We make small pneumatic parts for automation and sell through dealers to builders of assembly and packing machines. They keep asking for a very small two-jaw angular gripper, supplied with a shank adapter for end-of-arm frames.

1. The jaws must centre the part. Each swings 20 degrees in all and closes at least 5 degrees past parallel.
2. At 6 bar, both jaws together must give at least 16 N cm anywhere in their travel, closing or opening, as users grip parts from outside and from inside.
3. It must carry a 40 g part held 20 mm from the jaws' hinges, at friction 0.2 and a safety factor of 4.
4. Supply is filtered, unoiled air at 2 to 8 bar from a 5/2 valve, through M3 fittings on one narrow side. A stroke takes at most 0.05 s, at 3 cycles a second. With bare jaws it must run without outside flow controls.
5. With its adapter it must fit in 30 x 20 x 85 mm and weigh at most 55 g.
6. The adapter fits a 10 mm split clamp, 12 mm deep. Without it, brackets take the gripper by two M3 screws, 16 mm apart, from either broad face. Stocked fingers use two M2.5 screws, 5.7 mm apart.
7. Two round 4 mm magnetic switches, sensing 6 mm from the tip, must go in and out with fingers and adapter fitted, and must clear the bracket screws.
8. It must survive one jaw blocked at 8 bar, and a 100 N knock at a bare jaw's tip.
9. It works indoors at 5 to 60 °C, with food-grade lubricant only.
10. Dealers must be able to renew seals and pins at the bench.
11. We need 3,000 a year, at a middle price. We are a turning and milling shop, with no reamer under 2 mm, and we assemble by hand with a small press.

**Design reasoning**

**What the force has to be**

1. *Bore: 10 mm, with a 4 mm rod.* Closing is the weaker way, because the rod takes up area. At 6 bar the rod side gives 0.6 x 66.2 = 39.7 N. I allow 4 N for seal drag, which leaves 35.7 N. Both jaws together need 160 N mm, and the lever is 5 mm at its shortest, so 35.7 x 5 = 179 N mm leaves about a tenth for friction. A 9 mm bore would give about 27 N and 133 N mm, which fails. At 2 bar the piston still closes with 13 N before drag.

2. *Air both ways.* The 5/2 valve is there already, and users grip by opening too. A closing spring would hold the part when air fails, but it would take its force from the opening stroke. The grip is lost when the air is vented. That stays open: the buyer must say whether a part may drop; if not, the ports need pilot-operated check valves.

**Turning one piston into two equal swings**

3. *One cross pin, two forks.* A rack on the rod with toothed jaws would also centre the part, but it needs small teeth on three pieces. Links would add more pins and more play. Here one hardened pin through the rod's head lies in a fork on each jaw.

4. *The fork slopes.* The pivots stand 5 mm either side of the axis. With the jaws parallel the fork points 28 degrees down, which makes the lever 5 + 1.19 x tan 28° = 5.6 mm. It is 6.3 mm closed and 5.0 mm wide open. A level fork would stay near 5 mm throughout. The slope helps where most parts are gripped and gives nothing at full opening. It asks for a stroke of 1.92 mm, which swings each jaw from 7 degrees inward to 13 outward.

5. *One jaw design serves both sides.* The inner arms are 1.4 mm thick and lie just beside the middle plane. With one jaw turned half round, they pass each other with 0.1 mm between them, inside a 3.1 mm slot in the rod's head.

6. *Steel jaws.* One blocked jaw at 8 bar takes the whole opening force: 63 / cos 35° = 77 N on a prong 1.8 mm deep. That bends it to 77 x 1.5 / (1.4 x 1.8² / 6) = 150 MPa. An inward knock on a closed jaw is worse: 100 x 17.1 / 5.2 = 330 N, or about 650 MPa by the same sum. Aluminium would yield. I choose 16MnCr5, case-hardened at the fork.

**Getting a 9.7 mm piston under a 6.1 mm slot**

7. *The cylinder is bored in the body, from the base.* The piston can't pass the jaw slot. The rod therefore drops in from above, its 5.8 mm head through the slot, and the piston is screwed on from below. An end plug and a circlip close the bore.

8. *The rod runs in two places.* A blocked jaw pushes it sideways with 77 x sin 35° = 44 N. It runs in an oil-soaked bronze bush and in the body's wall above the seal, 8.6 mm over both between the chamfers. The bush also shuts in the rod seal.

9. *Stops inside, air throttled.* The piston stops on the plug and on the bush, so the closed tips stay 1.9 mm apart. Each port feeds the bore through a 0.4 mm hole. I estimate landings under 0.5 m/s and 150 N on a fork with bare jaws. Bosses on both piston faces keep the throttles uncovered at each end.

**Switches that come out with everything fitted**

10. *A C-shaped groove runs up each narrow side.* Bore, wall and groove set the body's width at 23 mm. Holes in the adapter's flange let the switches in from below. The magnet sits low on the piston, its middle 13.8 mm above the base at most. A switch tip then ends at 19.8 mm, 1.7 mm under the bracket holes' edge.

**Pins without small reamers**

11. *The interference is on the pin.* The dowels are 2.02 mm, the holes are reamed 2 H7, and the jaws are bored 2.05 mm to turn freely. Each end of a pivot pin sits in a flanged steel ring pressed into the cheek, so pins can be renewed without pressing steel through aluminium.

**Holding it**

12. *A separate adapter.* A shank in one piece with the body would close off the base, where the piston goes in, and would stand in the way of bracket users. The adapter centres in an 11 H9 bore and takes two M3 screws on a diagonal, clear of the switch grooves.

**Making**

- Body, aluminium 6063-T6: the extrusion gives the undercut switch grooves. It is sawn, bored, milled and hard anodised, then the bore is polished. The bore's mouth and circlip groove are cut 0.04 mm large to leave room for the coating.
- Jaws: milled from flat bar, tapped, hardened, and ground on the sides that run in the slot.
- Rod, stainless 303: turned, slotted and reamed, with a ground shank.
- Piston, brass C360; end plug, aluminium 6061-T6; pivot rings, free-cutting steel: turned.
- Adapter, aluminium A380: die-cast with draft and a cored shank, then turned and drilled. Turning it from bar would cut away most of the metal. At 3,000 a year the die has to be carried over several years.
- Bought: dowels, bush, bonded magnet halves, nitrile seals, circlip and screws.

**Assembly**

1. Press in the four pivot rings, with a spacer in the jaw slot.
2. From the base, push in the rod seal, then press in the bush.
3. Press the drive pin into the rod, its head backed by a forked spacer. Lower the rod from above with a sleeve over its thread.
4. Fit seal and magnets to the piston. Push it in and screw it home by the slot in its underside, with threadlocker.
5. Fit the plug with its O-ring, then the circlip.
6. Slide each jaw in from its own side, fork over the drive pin.
7. Press in the pivot pins with a 0.03 mm feeler beside each jaw, then draw the feelers out. Without them the pressing springs the cheeks onto the jaws.
8. Fit the set screws that plug the middle openings, then the adapter.

Food-grade grease goes on each sliding face as it is fitted. For service, the pivot pins press out. With the jaws open, a punch reaches the drive pin through the middle openings.

**Check against the brief**

| Need | Verdict |
|---|---|
| Centring, 20 degrees, 5 past parallel | Met nominally: 20 degrees, 7 past parallel. The 2 to spare are only 0.2 mm of pin height, so the tolerances of body, plug, piston and rod must be worked out; play in the forks to be measured |
| 16 N cm at 6 bar | To be tested: I estimate 17 closing and 20 opening, wide open, after friction, so the margin closing is thin; if it falls short, the bore must grow |
| 40 g part | To be tested with the torque, as it rests on the same estimate: 4.3 N a jaw at 20 mm, so 2 x 0.2 x 4.3 / 4 = 0.43 N, or 44 g |
| 2 to 8 bar; M3 ports on one narrow side | Ports met; running at 2 bar, and the grease's life in unoiled air, to be tested |
| 0.05 s, 3 cycles a second, no flow controls | To be tested: I estimate 0.016 s; heavy fingers will need flow controls |
| 30 x 20 x 85 mm | Met: 26 x 17.6 x 74 |
| 55 g | Met by estimate: about 48 g, to be weighed |
| Clamp, brackets, fingers | Met: 14 mm of plain shank lies below the screw heads, for a 12 mm clamp; holes 16 and 5.7 mm apart |
| Switches | Clearance met; access met with the gripper out of its clamp, which may block the way from below, as it leaves 21 - 12 - 2.3 = 6.7 mm under the flange. Its outline must be asked for, or the shank lengthened; sensing to be tested |
| Blocked jaw | Met by calculation: 150 MPa at the fork, whose core yields at about 600, and 44 x 5.1 / 6.1 = 37 MPa in the rod's shank, which yields above 200 |
| 100 N knock | Not shown: 650 MPa is past the core's yield of about 600. The 1.8 mm prong must be deeper, or the hard case's share worked out, before it is tested |
| Indoors, food-grade lubricant | Met for seals and grease, as nitrile bears about -20 to 100 °C; the bronze bush comes soaked in oil, so it must be ordered with a food-grade one. The slot is open, with no wiper |
| Bench service | Met, but a new rod seal costs a new bush, which must be drawn with a puller |
| Middle price | Not costed: casting, extrusion, anodising and hardening are bought in, and must be quoted first |

design.py (build123d, millimetres) builds the pieces and their assembly, and ends with product, the parts list, where each made piece names the folder of its shop programs. Its other words: bodies: what moves as one, the first standing still; joins: how the copies of a body hold; joints: a tree, each at 0 in the pose drawn; stops: copies that meet at the end of a range; loops: pins that close a linkage; order: each copy with the way it comes from, and how far; show: about six seconds of the product at work; stands: false if it is held, hung or bolted down; mounted: what a wall, door or bench holds; along: threaded on before the wire is fixed; part_of: the larger machine; yearly: how many are made in a year; spec: the ratings, loads, sizes and flows of such a product; drives: what moves each axis; tools: tool points with their payload; tolerances: datums, sizes and fits that matter, by piece.

FILE: design.py
"""Two-jaw angular pneumatic gripper, 10 mm bore, double-acting, on a shank adapter.

One piston drives both jaws through a cross pin in their forks. Air under the piston opens them,
air on the rod side closes them. The gripper is drawn closed, with the piston on the end plug.
"""

import math

from build123d import *


# Threads: (diameter, pitch, tap drill)
M3 = (3, 0.5, 2.5)
M2_5 = (2.5, 0.45, 2.05)
DRILL_POINT = 140
LEAD = 0.3  # lead-in chamfers and broken edges
SMALL_LEAD = 0.2  # the same at the 2 mm pins

# Body; heights count from its base
BODY_W, BODY_T, BODY_L = 23, 15, 38.6
BODY_CORNER = 0.5
BAND_W, BAND_DEPTH = 12, 0.3  # shallow band down both wide faces
SLOT_W = 6.1  # the jaws run on its hard-anodised flanks
SLOT_DEPTH, SLOT_LEAD = 9.5, 0.4  # both side mouths flare, to lead the jaws in
SLOT_FLOOR = BODY_L - SLOT_DEPTH
PIVOT_X, PIVOT_Z = 5, BODY_L - 2.8
RECESS_D = 4.4
RECESS_DEPTH, RING_SEAT_D = 1.6, 3.2  # the seats are reamed H7, in line through both cheeks
FACE_HOLE_X, FACE_HOLE_Z = 8, 23
COUNTERSINK_D = 3.2  # at the three M3 holes of each wide face
FACE_THREAD = 4.5  # from each face
BASE_HOLES = [(-9, -4.25), (9, 4.25)]  # on a diagonal
BASE_THREAD, BASE_DRILL = 5.5, 6.5
SWITCH_D, SWITCH_MOUTH = 4.2, 3  # C-slots for round 4 mm magnetic switches
SWITCH_SLOTS = [(-9.1, 0.8), (9.1, -0.8)]  # one for open and one for gripped, each clear of its base thread
PORT_Y, OPEN_PORT_Z, CLOSE_PORT_Z = 4, 9.5, 19  # M3 ports in the right side, behind its C-slot
PORT_THREAD, PORT_DRILL = 3.5, 6.2
FEED_D = 0.4  # a fixed throttle from each port to the bore, so that the piston meets its stops gently

# Cylinder; what runs or fits in it leaves room for the anodising, which closes a bore by 0.025
BORE_D, BORE_END = 10, 20  # polished to Ra 0.3 after anodising
MOUTH_D, MOUTH_DEPTH = 11, 3.6  # centring bore 11 H9, which also takes the plug's flange
SEAL_RAMP = (0.25, 0.7)  # across and along: leads the seals into the bore
CLIP_Z, CLIP_GROOVE_D, CLIP_GROOVE_W = 1.5, 11.4, 1.1  # groove to DIN 472
COAT_ROOM = 0.04  # centring bore and groove are cut this much larger, and have their standard sizes once anodised
MOUTH_CUT_D, CLIP_CUT_D, CLIP_CUT_W = MOUTH_D + COAT_ROOM, CLIP_GROOVE_D + COAT_ROOM, CLIP_GROOVE_W + COAT_ROOM

# Rod guide: the seal lies in an open pocket, and a sintered bush in an H7 seat shuts it in, flush with the bore's end
ROD_SIZE = 4  # of bush, seal and the piston's pilot bore
BUSH_D, BUSH_L, BUSH_EDGE = 8, 4, 0.2
POCKET_L, POCKET_RAMP = 2.4, (0.15, 0.4)
POCKET_Z = BORE_END + BUSH_L
GUIDE_D = ROD_SIZE + 0.03  # the wall above the seal is the rod's second bearing, 4 H7 once anodised

# Seals: low-friction pneumatic profiles where they slide, and an O-ring 8 x 1, squeezed 22%, on the plug
ROD_SEAL_D, ROD_SEAL_H, ROD_SEAL_LIP = 7, 2.1, 0.15  # U-cup 4 x 7 x 2.1; each free lip stands out this far
PISTON_SEAL_ID, PISTON_SEAL_W = 6.5, 1.4  # Z-ring 10 x 6.5 x 1.4
PISTON_SEAL_GIVE, PISTON_SEAL_FOLD = 0.12, 0.25  # its two folds let it give this much at foot and crown
PLUG_CORD = 1

# Circlip DIN 472 11 x 1
CLIP_T, CLIP_LUG, CLIP_BACK, CLIP_HOLE, CLIP_GAP = 1, 3.3, 1.5, 1.2, 3.2

# Pins: hardened oversize dowels, 0.01 to 0.02 tight in holes reamed 2 H7
PIN_HOLE, PIN_D = 2, 2.02
PIVOT_PIN_L, PIVOT_PIN_END = 14, 0.35
DRIVE_PIN_L, DRIVE_PIN_END = 5.5, 0.2

# Pivot rings: flanged bushes, pressed into the cheeks from outside; the origin is the flange's underside
RING_D, RING_T, RING_MOUTH = RECESS_D - 0.3, 1, 2.7
RING_Y = BODY_T / 2 - RECESS_DEPTH
BARREL_D, BARREL_L, BARREL_RAMP = RING_SEAT_D + 0.02, RING_Y - SLOT_W / 2 - 0.1, (0.1, 0.4)

# Jaw; its origin is the pivot, the finger points along z and the arm toward x
JAW_T, JAW_W, JAW_L = 4, 6, 17.2
JAW_EDGE = 0.2
JAW_LEAN, JAW_SWING = 7, 20  # inward when closed, and its whole travel
FINGER_HOLES = (JAW_L - 3, JAW_L - 3 - 5.7)
JAW_BORE = 2.05  # reamed, to run on the pivot pin
ARM_L, ARM_TOP, ARM_T, ARM_ROOT = 6.4, 2.2, 1.4, 1.1  # inner arm
ARM_BLEND = 0.5  # where its sides meet finger and hub
ARM_GAP = 0.1  # between the two arms, and from each to the rod
FORK_W, FORK_ROOT, PRONG = PIN_D + 0.04, 4.7, 1.8
FORK_SLOPE = 28  # the fork points down, which lengthens the lever to 5.6 with the jaws parallel
CLOSED_SLOPE = FORK_SLOPE + JAW_LEAN
FORK_OFFSET = PIVOT_X * math.sin(math.radians(CLOSED_SLOPE - JAW_SWING))  # open, the drive pin lies level with the pivots
STROKE, PARALLEL_DROP = (  # the drive pin under the pivots, with the jaws closed and parallel
    round((PIVOT_X * math.sin(slope) - FORK_OFFSET) / math.cos(slope), 2) for slope in map(math.radians, (CLOSED_SLOPE, FORK_SLOPE)))
DRIVE_Z = PIVOT_Z - STROKE

# End plug
PLUG_Z, PLUG_L = CLIP_Z + CLIP_T, 4
PLUG_D, PLUG_FLANGE_D, PLUG_FLANGE_T = BORE_D - 0.08, MOUTH_D - 0.1, 0.95
PLUG_GROOVE_Z, PLUG_GROOVE_D, PLUG_GROOVE_W = 1.8, 8.45, 1.4

# Piston; the rod carries it clear of the bore, and it stops on the plug and on the guide bush
PISTON_Z = PLUG_Z + PLUG_L
PISTON_D, PISTON_L = BORE_D - 0.3, BORE_END - PISTON_Z - STROKE
BOSS_D, LOWER_BOSS, UPPER_BOSS = 7, 3.3, 1.5  # a boss on each face keeps the throttles open
MAGNET_GROOVE_Z, MAGNET_GROOVE_D, MAGNET_GROOVE_W = 4.1, 6, 2.6  # low, so that the switches end under the face holes
SEAL_GROOVE_Z, SEAL_GROOVE_W = 7.5, 1.8
PILOT_L = 2.5  # a bore of 4 H7 centres it on the rod's ground shank
PISTON_THREAD, PISTON_DRILL = 5.8, 6.6  # under the pilot bore
DRIVER_SLOT_W, DRIVER_SLOT_DEPTH = 1.2, 1
MAGNET_OD, MAGNET_ID, MAGNET_T, MAGNET_SPLIT = 9.5, 6.1, 2.5, 0.2

# Rod; its origin is the shoulder that bears on the floor of the piston's pilot bore
ROD_Z = PISTON_Z + PISTON_L - PILOT_L
ROD_D, ROD_RAMP = ROD_SIZE - 0.03, (0.15, 0.5)  # ground to Ra 0.2
STUD_L, RELIEF_D, RELIEF_W = 5, 2.3, 1.3
ROD_PIN_Z = DRIVE_Z - ROD_Z
HEAD_D, HEAD_BOTTOM, HEAD_TOP = 5.8, ROD_PIN_Z - 4.5, ROD_PIN_Z + 2.3
HEAD_SLOT_W, HEAD_SLOT_FLOOR = 2 * ARM_T + 3 * ARM_GAP, ROD_PIN_Z - 3.4

# Adapter; its origin is the middle of the face that the body stands on
ADAPTER_H = 21
FLANGE_W, FLANGE_D, FLANGE_T = 26, 17.6, 2.3
FLANGE_CORNER, FLANGE_EDGE, FLANGE_DRAFT = 1, 0.5, 2
RIB_ROOT, RIB_CREST, SEAT_DEPTH = 10.6, 5.6, 3.4  # rib, hub and screw seats all end this far under the face
RIB_BLEND = 2
HUB_D, SEAT_D, PAD_SLOPE = 12.2, 5.8, 0.3
SHANK_D, SHANK_END, SHANK_ROOT = 10, 0.5, 0.4  # 10 h9, for a 10 mm split clamp
SPIGOT_D, SPIGOT_H = MOUTH_D - 0.08, 1.2
CORE_D, CORE_DEPTH, CORE_DRAFT, CORE_TIP = 6, 20, 2.2, 1  # the shank is cored from above
CLEARANCE_D = 3.4
SWITCH_WAY_D = 4.4  # under each C-slot: the switch goes in from below, and its lead runs down the shank

# Screws: cap screws ISO 4762 M3 x 8, set screws ISO 4026 M3 x 3
CAP_L, CAP_HEAD_D, CAP_HEAD_H, CAP_KEY = 8, 5.5, 3, 2.5
SET_L, SET_KEY = 3, 1.5
SCREW_END = 0.35
SET_Y = SLOT_W / 2 + SET_L + 0.5  # they plug the middle openings, and stop short of the slot

# Ratings
RATED_BAR, MOST_BAR = 6, 8
CLOSE_AREA = math.pi / 4 * (BORE_D**2 - ROD_D**2)
SEAL_DRAG = 4  # newtons: an estimate for both sliding seals, greased and under pressure

ON_BASE = (Align.CENTER, Align.CENTER, Align.MIN)


def half_section(points):
    """The (radius, z) outline of a round piece or bore, to revolve about z."""
    with BuildSketch(Plane.XZ) as section:
        Polygon(*points, align=None)
    return section.sketch


def groove(r, floor_d, z, width):
    """The four corners of a square groove, rising, in a round face of radius r."""
    return [(r, z), (floor_d / 2, z), (floor_d / 2, z + width), (r, z + width)]


def tapped_hole(thread, thread_depth, drill_depth):
    """A blind tapped hole from z = 0 down, ending in the drill's point."""
    r, core = thread[0] / 2, thread[2] / 2
    point = core / math.tan(math.radians(DRILL_POINT / 2))
    with BuildPart() as hole:
        revolve(half_section([(0, 0), (r, 0), (r, -thread_depth), (core, -thread_depth), (core, -drill_depth), (0, -drill_depth - point)]), Axis.Z)
    return hole.part


def body_section():
    """The extruded profile, with both bands and both switch grooves."""
    with BuildSketch() as section:
        RectangleRounded(BODY_W, BODY_T, BODY_CORNER)
        with Locations((0, -BODY_T / 2), Location((0, BODY_T / 2), 180)):
            Trapezoid(BAND_W + BAND_DEPTH, BAND_DEPTH, 45, align=(Align.CENTER, Align.MIN), mode=Mode.SUBTRACT)
        with Locations(SWITCH_SLOTS[0], Location(SWITCH_SLOTS[1], 180)):
            Circle(SWITCH_D / 2, mode=Mode.SUBTRACT)
            Rectangle(SWITCH_D, SWITCH_MOUTH, align=(Align.MAX, Align.CENTER), mode=Mode.SUBTRACT)
    return section.sketch


def slot_outline():
    """The jaw slot from above, flared at both side mouths."""
    with BuildSketch() as outline:
        Rectangle(BODY_W, SLOT_W)
        with Locations(Location((BODY_W / 2, 0), 90), Location((-BODY_W / 2, 0), -90)):
            Trapezoid(SLOT_W + 2 * SLOT_LEAD, SLOT_LEAD, 45, align=(Align.CENTER, Align.MIN))
    return outline.sketch


def make_body():
    mouth, bore, seat, pocket, guide = MOUTH_CUT_D / 2, BORE_D / 2, BUSH_D / 2, ROD_SEAL_D / 2, GUIDE_D / 2
    with BuildPart() as body:
        extrude(body_section(), BODY_L)
        # jaw slot
        with BuildSketch(Plane.XY.offset(SLOT_FLOOR)):
            add(slot_outline())
        extrude(amount=SLOT_DEPTH, mode=Mode.SUBTRACT)
        chamfer(body.edges().group_by(Axis.Z)[-1], LEAD)
        # cylinder, from the base up: centring bore, circlip groove, bore, seat of the bush, seal pocket, rod guide
        revolve(half_section([
            (0, 0), (mouth + LEAD, 0), (mouth, LEAD), *groove(mouth, CLIP_CUT_D, CLIP_Z, CLIP_CUT_W),
            (mouth, MOUTH_DEPTH), (bore + SEAL_RAMP[0], MOUTH_DEPTH), (bore, MOUTH_DEPTH + SEAL_RAMP[1]), (bore, BORE_END),
            (seat + LEAD, BORE_END), (seat, BORE_END + LEAD), (seat, POCKET_Z),
            (pocket + POCKET_RAMP[0], POCKET_Z), (pocket, POCKET_Z + POCKET_RAMP[1]), (pocket, POCKET_Z + POCKET_L), (guide, POCKET_Z + POCKET_L),
            (guide, SLOT_FLOOR - LEAD), (guide + LEAD, SLOT_FLOOR), (0, SLOT_FLOOR)]), Axis.Z, mode=Mode.SUBTRACT)
        # alike from both wide faces
        for side in (Plane.XZ, Plane.XZ.rotated((0, 0, 180))):
            # seats and recesses of the pivot rings
            with Locations(side.offset(BODY_T / 2)), Locations((-PIVOT_X, PIVOT_Z), (PIVOT_X, PIVOT_Z)):
                CounterBoreHole(RING_SEAT_D / 2, RECESS_D / 2, RECESS_DEPTH, BODY_T / 2)
            with Locations(side.offset(RING_Y)), Locations((-PIVOT_X, PIVOT_Z), (PIVOT_X, PIVOT_Z)):
                CounterSinkHole(RING_SEAT_D / 2, RING_SEAT_D / 2 + SMALL_LEAD, RING_Y, 90)
            # M3 mounting holes; they cross the switch grooves above the tips of the switches
            with Locations(side.offset(BODY_T / 2)), Locations((-FACE_HOLE_X, FACE_HOLE_Z), (FACE_HOLE_X, FACE_HOLE_Z)):
                Hole(M3[2] / 2, BODY_T / 2)
                CounterSinkHole(M3[0] / 2, COUNTERSINK_D / 2, FACE_THREAD, 90)
            # M3 middle opening: with the jaws open, a punch reaches the drive pin through it
            with Locations(side.offset(BODY_T / 2 - BAND_DEPTH)), Locations((0, PIVOT_Z)):
                CounterSinkHole(M3[0] / 2, COUNTERSINK_D / 2, BODY_T / 2, 90)
        # air ports and their throttles
        with Locations(Plane.YZ.offset(BODY_W / 2)), Locations((PORT_Y, OPEN_PORT_Z), (PORT_Y, CLOSE_PORT_Z)):
            add(tapped_hole(M3, PORT_THREAD, PORT_DRILL), mode=Mode.SUBTRACT)
            Cylinder(FEED_D / 2, BODY_W / 2, align=(Align.CENTER, Align.CENTER, Align.MAX), mode=Mode.SUBTRACT)
        # mounting holes in the base
        with Locations(*[Location((x, y, 0), (180, 0, 0)) for x, y in BASE_HOLES]):
            add(tapped_hole(M3, BASE_THREAD, BASE_DRILL), mode=Mode.SUBTRACT)
    return body.part


def finger_outline():
    """Finger and hub, the part of the jaw that has its full width."""
    with BuildSketch() as outline:
        Rectangle(JAW_T, JAW_L, align=(Align.CENTER, Align.MIN))
        chamfer(outline.vertices().group_by(Axis.Y)[-1], LEAD)
        Circle(JAW_T / 2)
    return outline.sketch


def on_fork(along, across=0):
    """The (x, z) of a point of the jaw: along the fork from the pivot, and above the fork's middle."""
    point = Vector(along, FORK_OFFSET + across).rotate(Axis.Z, -FORK_SLOPE)
    return point.X, point.Y


def arm_outline():
    """The thin inner arm, before its fork is cut; it runs off the hub and blends into the finger."""
    hub, blend = JAW_T / 2, ARM_TOP + 2 * ARM_ROOT
    toe, nose = on_fork(ARM_L, -FORK_W / 2 - PRONG), on_fork(ARM_L, FORK_W / 2 + PRONG)
    tangent = math.atan2(toe[1], toe[0]) - math.acos(hub / math.hypot(*toe))
    heel = (hub * math.cos(tangent), hub * math.sin(tangent))
    knee = (nose[0] - (ARM_TOP - nose[1]) / math.tan(math.radians(FORK_SLOPE)), ARM_TOP)
    with BuildSketch() as outline:
        Polygon(heel, toe, nose, knee, (hub, ARM_TOP), (hub, blend), (heel[0], blend), align=None)
        for corner, radius in (((hub, ARM_TOP), ARM_ROOT), (knee, ARM_ROOT), (nose, LEAD), (toe, LEAD)):
            fillet(outline.vertices().sort_by_distance((*corner, 0))[0], radius)
    return outline.sketch


def make_jaw():
    with BuildPart() as jaw:
        # the arm's web lies to one side of the middle, so that two like jaws pass each other in the rod's head
        with BuildSketch(Plane.XZ.offset(-ARM_GAP / 2)):
            Circle(JAW_L + JAW_T)
        extrude(amount=-ARM_T)
        # finger and hub, blended into it
        with BuildSketch(Plane.XZ):
            add(finger_outline())
        extrude(amount=JAW_W / 2, both=True)
        fillet(jaw.edges(Select.NEW), ARM_BLEND)
        # the outline, with the fork
        with BuildSketch(Plane.XZ) as outline:
            add([finger_outline(), arm_outline()])
            SlotCenterPoint(on_fork(ARM_L), on_fork(FORK_ROOT), FORK_W, mode=Mode.SUBTRACT)
            chamfer([outline.vertices().sort_by_distance((*on_fork(ARM_L, lip), 0))[0] for lip in (-FORK_W / 2, FORK_W / 2)], SMALL_LEAD)
        extrude(amount=JAW_W, both=True, mode=Mode.INTERSECT)
        chamfer(jaw.edges().group_by(Axis.Y)[0] + jaw.edges().group_by(Axis.Y)[-1], JAW_EDGE)
        with Locations(Plane.XZ.offset(JAW_W / 2), Plane.XZ.reverse().offset(JAW_W / 2)):
            CounterSinkHole(JAW_BORE / 2, JAW_BORE / 2 + SMALL_LEAD, JAW_W / 2, 90)
        # M2.5 for the user's fingers
        with Locations(Plane.YZ), Locations(*[(0, z) for z in FINGER_HOLES]):
            Hole(M2_5[0] / 2)
    return jaw.part


def make_rod():
    stud, rod, head = M3[0] / 2, ROD_D / 2, HEAD_D / 2
    with BuildPart() as part:
        revolve(half_section([
            (0, -STUD_L), (RELIEF_D / 2, -STUD_L), (stud, -STUD_L + stud - RELIEF_D / 2), (stud, -RELIEF_W), (RELIEF_D / 2, -RELIEF_W), (RELIEF_D / 2, 0),
            (rod - ROD_RAMP[0], 0), (rod, ROD_RAMP[1]), (rod, HEAD_BOTTOM),
            (head, HEAD_BOTTOM), (head, HEAD_TOP - LEAD), (head - LEAD, HEAD_TOP), (0, HEAD_TOP)]), Axis.Z)
        # slot for both arms, with a lead-in
        with BuildSketch(Plane.YZ):
            with Locations((0, HEAD_SLOT_FLOOR)):
                Rectangle(HEAD_SLOT_W, HEAD_TOP - HEAD_SLOT_FLOOR, align=(Align.CENTER, Align.MIN))
            with Locations(Location((0, HEAD_TOP), 180)):
                Trapezoid(HEAD_SLOT_W + 2 * SMALL_LEAD, SMALL_LEAD, 45, align=(Align.CENTER, Align.MIN))
        extrude(amount=head, both=True, mode=Mode.SUBTRACT)
        with Locations(Plane.XZ.offset(head)), Locations((0, ROD_PIN_Z)):
            CounterSinkHole(PIN_HOLE / 2, PIN_HOLE / 2 + LEAD, HEAD_D, 90)
    return part.part


def make_piston():
    r, boss, pilot, top = PISTON_D / 2, BOSS_D / 2, ROD_SIZE / 2, PISTON_L - UPPER_BOSS
    with BuildPart() as piston:
        revolve(half_section([
            (0, 0), (boss - LEAD, 0), (boss, LEAD), (boss, LOWER_BOSS), (r - LEAD, LOWER_BOSS), (r, LOWER_BOSS + LEAD),
            *groove(r, MAGNET_GROOVE_D, MAGNET_GROOVE_Z, MAGNET_GROOVE_W), *groove(r, PISTON_SEAL_ID, SEAL_GROOVE_Z, SEAL_GROOVE_W),
            (r, top - LEAD), (r - LEAD, top), (boss, top), (boss, PISTON_L - LEAD), (boss - LEAD, PISTON_L), (0, PISTON_L)]), Axis.Z)
        # pilot bore, and the thread under it
        with Locations((0, 0, PISTON_L)):
            CounterSinkHole(pilot, pilot + LEAD, PILOT_L, 90)
        with Locations((0, 0, PISTON_L - PILOT_L)):
            add(tapped_hole(M3, PISTON_THREAD, PISTON_DRILL), mode=Mode.SUBTRACT)
        # screwdriver slot, which also lets the air under the boss
        Box(BOSS_D, DRIVER_SLOT_W, DRIVER_SLOT_DEPTH, align=ON_BASE, mode=Mode.SUBTRACT)
    return piston.part


def make_end_plug():
    r, flange = PLUG_D / 2, PLUG_FLANGE_D / 2
    with BuildPart() as plug:
        revolve(half_section([
            (0, 0), (flange, 0), (flange, PLUG_FLANGE_T), (r, PLUG_FLANGE_T), *groove(r, PLUG_GROOVE_D, PLUG_GROOVE_Z, PLUG_GROOVE_W),
            (r, PLUG_L - LEAD), (r - LEAD, PLUG_L), (0, PLUG_L)]), Axis.Z)
    return plug.part


def make_pivot_ring():
    bore, barrel, flange = PIN_HOLE / 2, BARREL_D / 2, RING_D / 2
    with BuildPart() as ring:
        revolve(half_section([
            (bore + SMALL_LEAD, -BARREL_L), (barrel - BARREL_RAMP[0], -BARREL_L), (barrel, BARREL_RAMP[1] - BARREL_L), (barrel, 0),
            (flange, 0), (flange, RING_T - SMALL_LEAD), (flange - SMALL_LEAD, RING_T),
            (RING_MOUTH / 2, RING_T), (bore, RING_T - RING_MOUTH / 2 + bore), (bore, SMALL_LEAD - BARREL_L)]), Axis.Z)
    return ring.part


def make_adapter():
    with BuildPart() as adapter:
        # flange, with a rib under it from front to back
        with BuildSketch(Plane.XZ):
            Rectangle(FLANGE_W, FLANGE_T, align=(Align.CENTER, Align.MAX))
            with Locations((0, -FLANGE_T)):
                Polygon((-RIB_ROOT / 2, 0), (-RIB_CREST / 2, FLANGE_T - SEAT_DEPTH), (RIB_CREST / 2, FLANGE_T - SEAT_DEPTH), (RIB_ROOT / 2, 0), align=None)
        extrude(amount=FLANGE_D / 2, both=True)
        # drafted from the parting line just under its face, and rounded
        sides = adapter.faces().filter_by(Axis.X) + adapter.faces().filter_by(Axis.Y)
        draft(sides, Plane.XY.offset(-FLANGE_EDGE), -FLANGE_DRAFT)
        fillet(adapter.edges().filter_by(Axis.Y).filter_by_position(Axis.X, -RIB_ROOT, RIB_ROOT), RIB_BLEND)
        fillet([edge for edge in adapter.edges() if abs(edge.tangent_at().Z) > 0.9], FLANGE_CORNER)
        rims = [edge for edge in adapter.edges() if abs(edge.tangent_at().Z) < 0.9]
        fillet([edge for edge in rims if abs(edge.center().Y) > 1 or abs(edge.center().X) > RIB_ROOT], FLANGE_EDGE)
        # hub, and a web through it that ends in both screw seats
        with Locations((0, 0, -SEAT_DEPTH)):
            Cone(HUB_D / 2, HUB_D / 2 + PAD_SLOPE, SEAT_DEPTH - FLANGE_T, align=ON_BASE)
        with BuildSketch(Plane.XY.offset(-FLANGE_T)):
            SlotCenterPoint((0, 0), BASE_HOLES[1], SEAT_D + 2 * PAD_SLOPE)
        extrude(amount=SEAT_DEPTH - FLANGE_T, dir=(0, 0, -1), taper=math.degrees(math.atan2(PAD_SLOPE, SEAT_DEPTH - FLANGE_T)))
        # shank and centring spigot
        with Locations((0, 0, -ADAPTER_H)):
            Cylinder(SHANK_D / 2, ADAPTER_H - SEAT_DEPTH, align=ON_BASE)
        fillet(adapter.edges().filter_by(GeomType.CIRCLE).filter_by(lambda edge: abs(edge.radius - SHANK_D / 2) < 0.01).sort_by(Axis.Z)[-1], SHANK_ROOT)
        chamfer(adapter.edges().sort_by(Axis.Z)[0], SHANK_END)
        Cylinder(SPIGOT_D / 2, SPIGOT_H, align=ON_BASE)
        chamfer(adapter.edges().sort_by(Axis.Z)[-1], LEAD)
        # core
        with Locations((0, 0, SPIGOT_H - CORE_DEPTH)):
            Cone(CORE_D / 2 - CORE_DEPTH * math.tan(math.radians(CORE_DRAFT)), CORE_D / 2, CORE_DEPTH, align=ON_BASE, mode=Mode.SUBTRACT)
        fillet(adapter.edges(Select.LAST).sort_by(Axis.Z)[0], CORE_TIP)
        with Locations(*BASE_HOLES):
            Hole(CLEARANCE_D / 2)
        with Locations(*SWITCH_SLOTS):
            Hole(SWITCH_WAY_D / 2)
    return adapter.part


def make_magnet_half():
    with BuildPart() as magnet:
        with BuildSketch():
            Circle(MAGNET_OD / 2)
            Circle(MAGNET_ID / 2, mode=Mode.SUBTRACT)
            split(bisect_by=Plane.YZ.offset(MAGNET_SPLIT / 2))
        extrude(amount=MAGNET_T)
    return magnet.part


def make_o_ring(cord, inner_d, outer_d):
    """As it sits, midway between the two faces that squeeze it."""
    with BuildPart() as ring:
        Torus((inner_d + outer_d) / 4, cord / 2)
    return ring.part


def make_piston_seal():
    """Z-ring, as it is before fitting: a slab with a fold from each side, rounded at foot and crown."""
    foot, crown = PISTON_SEAL_ID / 2 - PISTON_SEAL_GIVE, BORE_D / 2 + PISTON_SEAL_GIVE
    middle, depth = (foot + crown) / 2, crown - foot
    with BuildPart() as seal:
        with BuildSketch(Plane.XZ):
            with Locations((middle, 0)):
                RectangleRounded(depth, PISTON_SEAL_W, 0.4 * PISTON_SEAL_W)
            with Locations(*[(middle + side * depth / 7, side * PISTON_SEAL_W / 2) for side in (-1, 1)]):
                SlotOverall(1.4 * PISTON_SEAL_W, PISTON_SEAL_FOLD, rotation=90, mode=Mode.SUBTRACT)
        revolve(axis=Axis.Z)
    return seal.part


def make_rod_seal():
    """U-cup, as it is before fitting: the heel on z = 0, the lips down, toward the air."""
    inner, outer, lip, h = ROD_SIZE / 2, ROD_SEAL_D / 2, ROD_SEAL_LIP, ROD_SEAL_H
    middle = (inner + outer) / 2
    with BuildPart() as seal:
        revolve(half_section([
            (inner + lip, 0), (inner + lip / 2, -0.4 * h), (inner - lip, -0.85 * h), (inner + lip, -h), (middle - lip, -0.45 * h),
            (middle + lip, -0.45 * h), (outer - lip, -h), (outer + lip, -0.85 * h), (outer - lip / 2, -0.4 * h), (outer - lip, 0)]), Axis.Z)
    return seal.part


def make_guide_bush():
    with BuildPart() as bush:
        Cylinder(BUSH_D / 2, BUSH_L, align=ON_BASE)
        Hole(ROD_SIZE / 2)
        chamfer(bush.edges().filter_by(GeomType.CIRCLE), BUSH_EDGE)
    return bush.part


def make_dowel(length, end):
    """A 15 degree lead at z = 0, and a rounded end."""
    with BuildPart() as pin:
        with Locations((0, 0, end)):
            Cylinder(PIN_D / 2, length - end, align=ON_BASE)
        fillet(pin.edges().sort_by(Axis.Z)[-1], end)
        Cone(PIN_D / 2 - end * math.tan(math.radians(15)), PIN_D / 2, end, align=ON_BASE)
    return pin.part


def make_circlip():
    """Sprung into its groove, with the gap at -y."""
    outer = CLIP_GROOVE_D / 2
    reach, across = outer - CLIP_LUG + CLIP_HOLE, CLIP_GAP / 2 + CLIP_HOLE
    turn = math.asin(across / reach)
    with BuildPart() as clip:
        with BuildSketch() as flat:
            Circle(outer + CLIP_BACK)
            with Locations((0, -0.2 * CLIP_BACK)):
                Circle(outer - 0.8 * CLIP_BACK, mode=Mode.SUBTRACT)
            with Locations(Location((0, 0), math.degrees(turn))), Locations((-CLIP_GAP / 4, -outer)):
                Rectangle(2 * CLIP_HOLE + CLIP_GAP / 2, 2 * CLIP_LUG)
            mirror(about=Plane.YZ)
            Circle(outer, mode=Mode.INTERSECT)
            Rectangle(CLIP_GAP, 2 * outer, align=(Align.CENTER, Align.MAX), mode=Mode.SUBTRACT)
            fillet(flat.vertices(), 0.2 * CLIP_BACK)
            with Locations(*[(side * across, -reach * math.cos(turn)) for side in (-1, 1)]):
                Circle(CLIP_HOLE / 2, mode=Mode.SUBTRACT)
        extrude(amount=CLIP_T)
    return clip.part


def make_cap_screw():
    with BuildPart() as screw:
        Cylinder(CAP_HEAD_D / 2, CAP_HEAD_H, align=ON_BASE)
        chamfer(screw.edges().sort_by(Axis.Z)[-1], LEAD)
        with Locations((0, 0, -CAP_L)):
            Cylinder(M3[0] / 2, CAP_L, align=ON_BASE)
        chamfer(screw.edges().sort_by(Axis.Z)[0], SCREW_END)
        with BuildSketch(Plane.XY.offset(CAP_HEAD_H)):
            RegularPolygon(CAP_KEY / 2, 6, major_radius=False)
        extrude(amount=-0.55 * CAP_HEAD_H, mode=Mode.SUBTRACT)
    return screw.part


def make_set_screw():
    with BuildPart() as screw:
        with Locations((0, 0, -SET_L)):
            Cylinder(M3[0] / 2, SET_L, align=ON_BASE)
        chamfer(screw.edges().filter_by(GeomType.CIRCLE), SCREW_END)
        with BuildSketch():
            RegularPolygon(SET_KEY / 2, 6, major_radius=False)
        extrude(amount=-0.4 * SET_L, mode=Mode.SUBTRACT)
    return screw.part


def at(x=0, y=0, z=0):
    """A point given from the middle of the body's base, in the frame of the whole."""
    return [x, y, ADAPTER_H + z]


def thread(size, start, end, male=False):
    return {"male": male, "d": size[0], "pitch": size[1], "from": start, "to": end}


if __name__ == "__main__":
    jaw, ring, magnet = make_jaw(), make_pivot_ring(), make_magnet_half()
    pivot_pin, set_screw, cap_screw = make_dowel(PIVOT_PIN_L, PIVOT_PIN_END), make_set_screw(), make_cap_screw()
    to_front, both_ways = Rot(90, 0, 0), (Rot(0, 0, 0), Rot(0, 0, 180))
    assembly = Compound(children=[
        Pos(at()) * make_body(),  # Body-1
        Pos(at()) * make_adapter(),  # Adapter-1
        *[Pos(at(x, y, -SEAT_DEPTH)) * Rot(180, 0, 0) * cap_screw for x, y in BASE_HOLES],  # Adapter screw
        Pos(at(z=CLIP_Z)) * make_circlip(),  # Circlip-1
        Pos(at(z=PLUG_Z)) * make_end_plug(),  # End plug-1
        Pos(at(z=PLUG_Z + PLUG_GROOVE_Z + PLUG_GROOVE_W / 2)) * make_o_ring(PLUG_CORD, PLUG_GROOVE_D, BORE_D),  # Plug seal-1
        Pos(at(z=POCKET_Z + POCKET_L)) * make_rod_seal(),  # Rod seal-1
        Pos(at(z=BORE_END)) * make_guide_bush(),  # Guide bush-1
        Pos(at(z=PISTON_Z)) * make_piston(),  # Piston-1
        Pos(at(z=PISTON_Z + SEAL_GROOVE_Z + SEAL_GROOVE_W / 2)) * make_piston_seal(),  # Piston seal-1
        *[Pos(at(z=PISTON_Z + MAGNET_GROOVE_Z)) * turn * magnet for turn in both_ways],  # Magnet half
        Pos(at(z=ROD_Z)) * make_rod(),  # Rod-1
        Pos(at(0, DRIVE_PIN_L / 2, DRIVE_Z)) * to_front * make_dowel(DRIVE_PIN_L, DRIVE_PIN_END),  # Drive pin-1
        *[turn * Pos(at(-PIVOT_X, 0, PIVOT_Z)) * Rot(0, JAW_LEAN, 0) * jaw for turn in both_ways],  # Jaw
        *[Pos(at(x, PIVOT_PIN_L / 2, PIVOT_Z)) * to_front * pivot_pin for x in (-PIVOT_X, PIVOT_X)],  # Pivot pin
        *[turn * Pos(at(x, -RING_Y, PIVOT_Z)) * to_front * ring for turn in both_ways for x in (-PIVOT_X, PIVOT_X)],  # Pivot ring
        *[turn * Pos(at(0, -SET_Y, PIVOT_Z)) * to_front * set_screw for turn in both_ways],  # Set screw
    ])

UP, DOWN, FRONT, BACK = [0, 0, 1], [0, 0, -1], [0, -1, 0], [0, 1, 0]
FORK_COS, FORK_SIN = math.cos(math.radians(CLOSED_SLOPE)), math.sin(math.radians(CLOSED_SLOPE))
TIP_X, TIP_Z = PIVOT_X - JAW_L * math.sin(math.radians(JAW_LEAN)), PIVOT_Z + JAW_L * math.cos(math.radians(JAW_LEAN))
RATED_N, PEAK_N = (int(CLOSE_AREA * bar / 10 - SEAL_DRAG) for bar in (RATED_BAR, MOST_BAR))  # closing, the weaker way

product = {
    "name": "Two-jaw angular pneumatic gripper, 10 mm bore, with shank adapter",
    "yearly": 3000,
    "pieces": {
        "Body": {"folder": "body", "material": "aluminium 6063-T6", "finish": "#403f39 hard anodised aluminium"},
        "Adapter": {"folder": "adapter", "material": "aluminium A380", "finish": "#676c6a dull aluminium"},
        "Jaw": {"folder": "jaw", "material": "case-hardening steel 16MnCr5", "finish": "#6c6c66 phosphated steel"},
        "Rod": {"folder": "rod", "material": "stainless steel 303", "finish": "stainless steel", "threads": [thread(M3, [0, 0, -RELIEF_W], [0, 0, -STUD_L], male=True)]},
        "Piston": {"folder": "piston", "material": "brass C360", "finish": "brass", "threads": [thread(M3, [0, 0, PISTON_L - PILOT_L], [0, 0, PISTON_L - PILOT_L - PISTON_THREAD])]},
        "End plug": {"folder": "end_plug", "material": "aluminium 6061-T6", "finish": "anodised aluminium"},
        "Pivot ring": {"folder": "pivot_ring", "material": "free-cutting steel 11SMnPb30", "finish": "#353430 blackened steel"},
        "Pivot pin": {"bought": "hardened oversize dowel pin 2.02 x 14, ground 0/-0.004", "material": "hardened steel, 60 HRC", "finish": "ground steel", "grams": 0.34},
        "Drive pin": {"bought": "hardened oversize dowel pin 2.02 x 5.5, ground 0/-0.004", "material": "hardened steel, 60 HRC", "finish": "ground steel", "grams": 0.14},
        "Guide bush": {"bought": "sintered bronze bush 4 x 8 x 4", "material": "sintered bronze SINT-A50, oil-soaked", "finish": "bronze, brass-coloured", "grams": 1.0},
        "Magnet half": {"bought": "bonded magnet, half ring 9.5 x 6.1 x 2.5, magnetised along", "material": "bonded neodymium magnet", "finish": "dark grey plastic", "grams": 0.3},
        "Piston seal": {"bought": "pneumatic piston seal 10 x 6.5 x 1.4, double-acting low-friction Z-ring, 12 bar", "material": "rubber NBR", "finish": "black rubber", "grams": 0.07},
        "Rod seal": {"bought": "pneumatic rod seal 4 x 7 x 2.1, low-friction U-cup, 10 bar", "material": "rubber NBR", "finish": "black rubber", "grams": 0.05},
        "Plug seal": {"bought": "ORING 8x1", "material": "rubber NBR", "finish": "black rubber"},
        "Circlip": {"bought": "bore circlip DIN 472 11 x 1, groove 11.4 x 1.1", "material": "spring steel", "finish": "blackened spring steel", "grams": 0.31},
        "Set screw": {"bought": "ISO4026 M3x3", "finish": "#5e5a50 steel"},
        "Adapter screw": {"bought": "ISO4762 M3x8", "finish": "nickel"},
    },
    "bodies": {
        "housing": ["Body-1"],
        "piston": ["Piston-1", "Piston seal-1", "Magnet half-1", "Magnet half-2", "Rod-1", "Drive pin-1"],
        "left jaw": ["Jaw-1"],
        "right jaw": ["Jaw-2"],
    },
    "joins": [
        *[[f"Pivot ring-{n}", "Body-1", "press"] for n in (1, 2, 3, 4)],
        ["Pivot pin-1", "Pivot ring-1", "press"], ["Pivot pin-1", "Pivot ring-4", "press"],
        ["Pivot pin-2", "Pivot ring-2", "press"], ["Pivot pin-2", "Pivot ring-3", "press"],
        ["Drive pin-1", "Rod-1", "press"],
        ["Guide bush-1", "Body-1", "press"],
        # epoxy
        ["Magnet half-1", "Piston-1", "glue"], ["Magnet half-2", "Piston-1", "glue"],
        # threadlocker
        ["Rod-1", "Piston-1", "glue"],
        *[[f"{screw}-{n}", "Body-1", "glue"] for screw in ("Set screw", "Adapter screw") for n in (1, 2)],
        ["Circlip-1", "Body-1", "snap"],  # closed with pliers, it springs out into its groove
    ],
    "joints": [
        {"name": "piston", "type": "slide", "on": "housing", "moves": "piston", "at": at(z=ROD_Z), "axis": UP, "range": [0, STROKE]},
        {"name": "left jaw", "type": "hinge", "on": "housing", "moves": "left jaw", "at": at(-PIVOT_X, 0, PIVOT_Z), "axis": FRONT, "range": [0, JAW_SWING]},
        {"name": "right jaw", "type": "hinge", "on": "housing", "moves": "right jaw", "at": at(PIVOT_X, 0, PIVOT_Z), "axis": BACK, "range": [0, JAW_SWING]},
    ],
    "stops": [
        {"joint": "piston", "at": 0, "between": ["Piston-1", "End plug-1"]},
        {"joint": "piston", "at": STROKE, "between": ["Piston-1", "Guide bush-1"]},
    ],
    "loops": [
        {"between": [jaw, "piston"], "type": "slot", "at": at(z=DRIVE_Z), "axis": BACK, "along": [side * FORK_COS, 0, -FORK_SIN]}
        for jaw, side in (("left jaw", 1), ("right jaw", -1))
    ],
    # Supply: air at 2 to 8 bar from the host's 5/2 valve, under 0.7 cm3 a cycle; the lower port opens, the upper one closes.
    # At 6 bar, less the seals' drag, the piston gives 35 N closing and 43 N opening. With the jaws parallel, and after the
    # friction of greased forks and pivots, that is 18 N cm closing and 23 opening on both jaws together (17 and 20 wide open).
    # The throttles make closing last 0.016 s and opening 0.013 s; the piston meets its stops at under 0.5 m/s, and a bare
    # jaw then loads its fork with 150 N at most. Heavy fingers want the host's flow controls as well.
    # There are no electrics. Each side groove takes one of the host's 24 V magnetic switches, tip up, lead down through
    # the flange. The magnet's middle runs from 11.9 to 13.8 above the base; a tip 6 above that clears the face holes by 1.7.
    "drives": [{"joint": "piston", "by": ["Body-1", "Piston-1"], "rated": RATED_N, "peak": PEAK_N, "speed": 120}],
    "tools": [{"on": "Jaw-1", "at": at(-TIP_X, 0, TIP_Z), "payload_kg": 0.02}, {"on": "Jaw-2", "at": at(TIP_X, 0, TIP_Z), "payload_kg": 0.02}],  # 40 g between them
    # Food-grade H1 grease goes on the seals, bore, rod, forks, pins and the jaws' sides as each is fitted; the air needs no oil.
    "order": [
        {"put": ["Body-1"]},
        {"put": ["Pivot ring-1", "Pivot ring-2"], "from": FRONT, "travel": 8},  # a spacer in the slot backs the cheeks
        {"put": ["Pivot ring-3", "Pivot ring-4"], "from": BACK, "travel": 8},
        {"put": ["Rod seal-1"], "from": DOWN, "travel": 30},  # heel first, on a mandrel
        {"put": ["Guide bush-1"], "from": DOWN, "travel": 28},
        # a forked spacer fills the head's slot while the drive pin is pressed in, and a hollow anvil backs the far cheek
        {"group": "rod", "steps": [{"put": ["Rod-1"]}, {"put": ["Drive pin-1"], "from": FRONT, "travel": 8}]},
        {"put": ["@rod"], "from": UP, "travel": 32},  # with a sleeve over its thread
        {"group": "piston", "steps": [
            {"put": ["Piston-1"]},
            {"put": ["Piston seal-1"], "from": UP, "travel": 6},
            {"put": ["Magnet half-1"], "from": [1, 0, 0], "travel": 8},
            {"put": ["Magnet half-2"], "from": [-1, 0, 0], "travel": 8},
        ]},
        {"put": ["@piston"], "from": DOWN, "travel": 25},  # then screwed on, while a blade in the head's slot holds the rod
        {"group": "plug", "steps": [{"put": ["End plug-1"]}, {"put": ["Plug seal-1"], "from": UP, "travel": 5}]},
        {"put": ["@plug"], "from": DOWN, "travel": 12},
        {"put": ["Circlip-1"], "from": DOWN, "travel": 8},
        # each jaw slides in from its own side, with its fork over the drive pin
        {"put": ["Jaw-1"], "from": [-FORK_COS, 0, FORK_SIN], "travel": 16},
        {"put": ["Jaw-2"], "from": [FORK_COS, 0, FORK_SIN], "travel": 16},
        # a 0.03 feeler lies between each jaw and the near cheek, above the pin, and is drawn out after pressing: it keeps the jaw's side play
        {"put": ["Pivot pin-1", "Pivot pin-2"], "from": FRONT, "travel": 18},  # a hollow anvil backs the far ring; they press out the same way
        {"put": ["Set screw-1"], "from": FRONT, "travel": 6},
        {"put": ["Set screw-2"], "from": BACK, "travel": 6},
        {"put": ["Adapter-1"], "from": DOWN, "travel": 8},
        {"put": ["Adapter screw-1", "Adapter screw-2"], "from": DOWN, "travel": 26},
    ],
    "show": [
        {"move": {"piston": STROKE}, "seconds": 1.2},
        {"move": {"piston": STROKE - PARALLEL_DROP}, "seconds": 0.8},
        {"move": {"piston": STROKE - PARALLEL_DROP}, "seconds": 0.8},
        {"move": {"piston": STROKE}, "seconds": 0.6},
        {"move": {"piston": 0}, "seconds": 0.6},
        {"move": {"piston": STROKE}, "seconds": 0.6},
        {"move": {"piston": 0}, "seconds": 1.2},
    ],
    # The rings' barrels are tight in their H7 seats at both limits
    "tolerances": {"Pivot ring": {"general": "ISO 2768-mK", "features": [{"at": [BARREL_D / 2, 0, -BARREL_L / 2], "size": "js7"}]}},
    "stands": False,
    "mounted": ["Adapter-1"],
    "part_of": "robot end-of-arm tool",
    "spec": {
        "size": [FLANGE_W, FLANGE_D, 74],
        "grams": 48,
        "mates": [["Body-1", "M3"], ["Jaw-1", "M2.5"], ["Jaw-2", "M2.5"]],
        "work": [{"drive": "piston", "by": "fluid", "out": jaw, "travel": JAW_SWING, "newtons": 160, "rated": RATED_N} for jaw in ("left jaw", "right jaw")],
        "loads": [
            {"in": "Body-1", "bar": MOST_BAR},
            *[{"joint": jaw, "newton_metres": 0.4} for jaw in ("left jaw", "right jaw")],  # one jaw alone blocked, at 8 bar
            *[{"on": "Jaw-1", "newtons": 100, "way": way, "at": at(-TIP_X, 0, TIP_Z)} for way in ([1, 0, 0], BACK)],  # a knock at a tip
        ],
        # each port ends in its own chamber, and is vented the way it was filled; "out" is that chamber
        "flows": [
            {"of": "air", "bar": MOST_BAR, "in": at(BODY_W / 2 - 1, PORT_Y, port), "out": at(-(BORE_D + BOSS_D) / 4, 0, port), "bore": FEED_D}
            for port in (OPEN_PORT_Z, CLOSE_PORT_Z)
        ],
    },
}
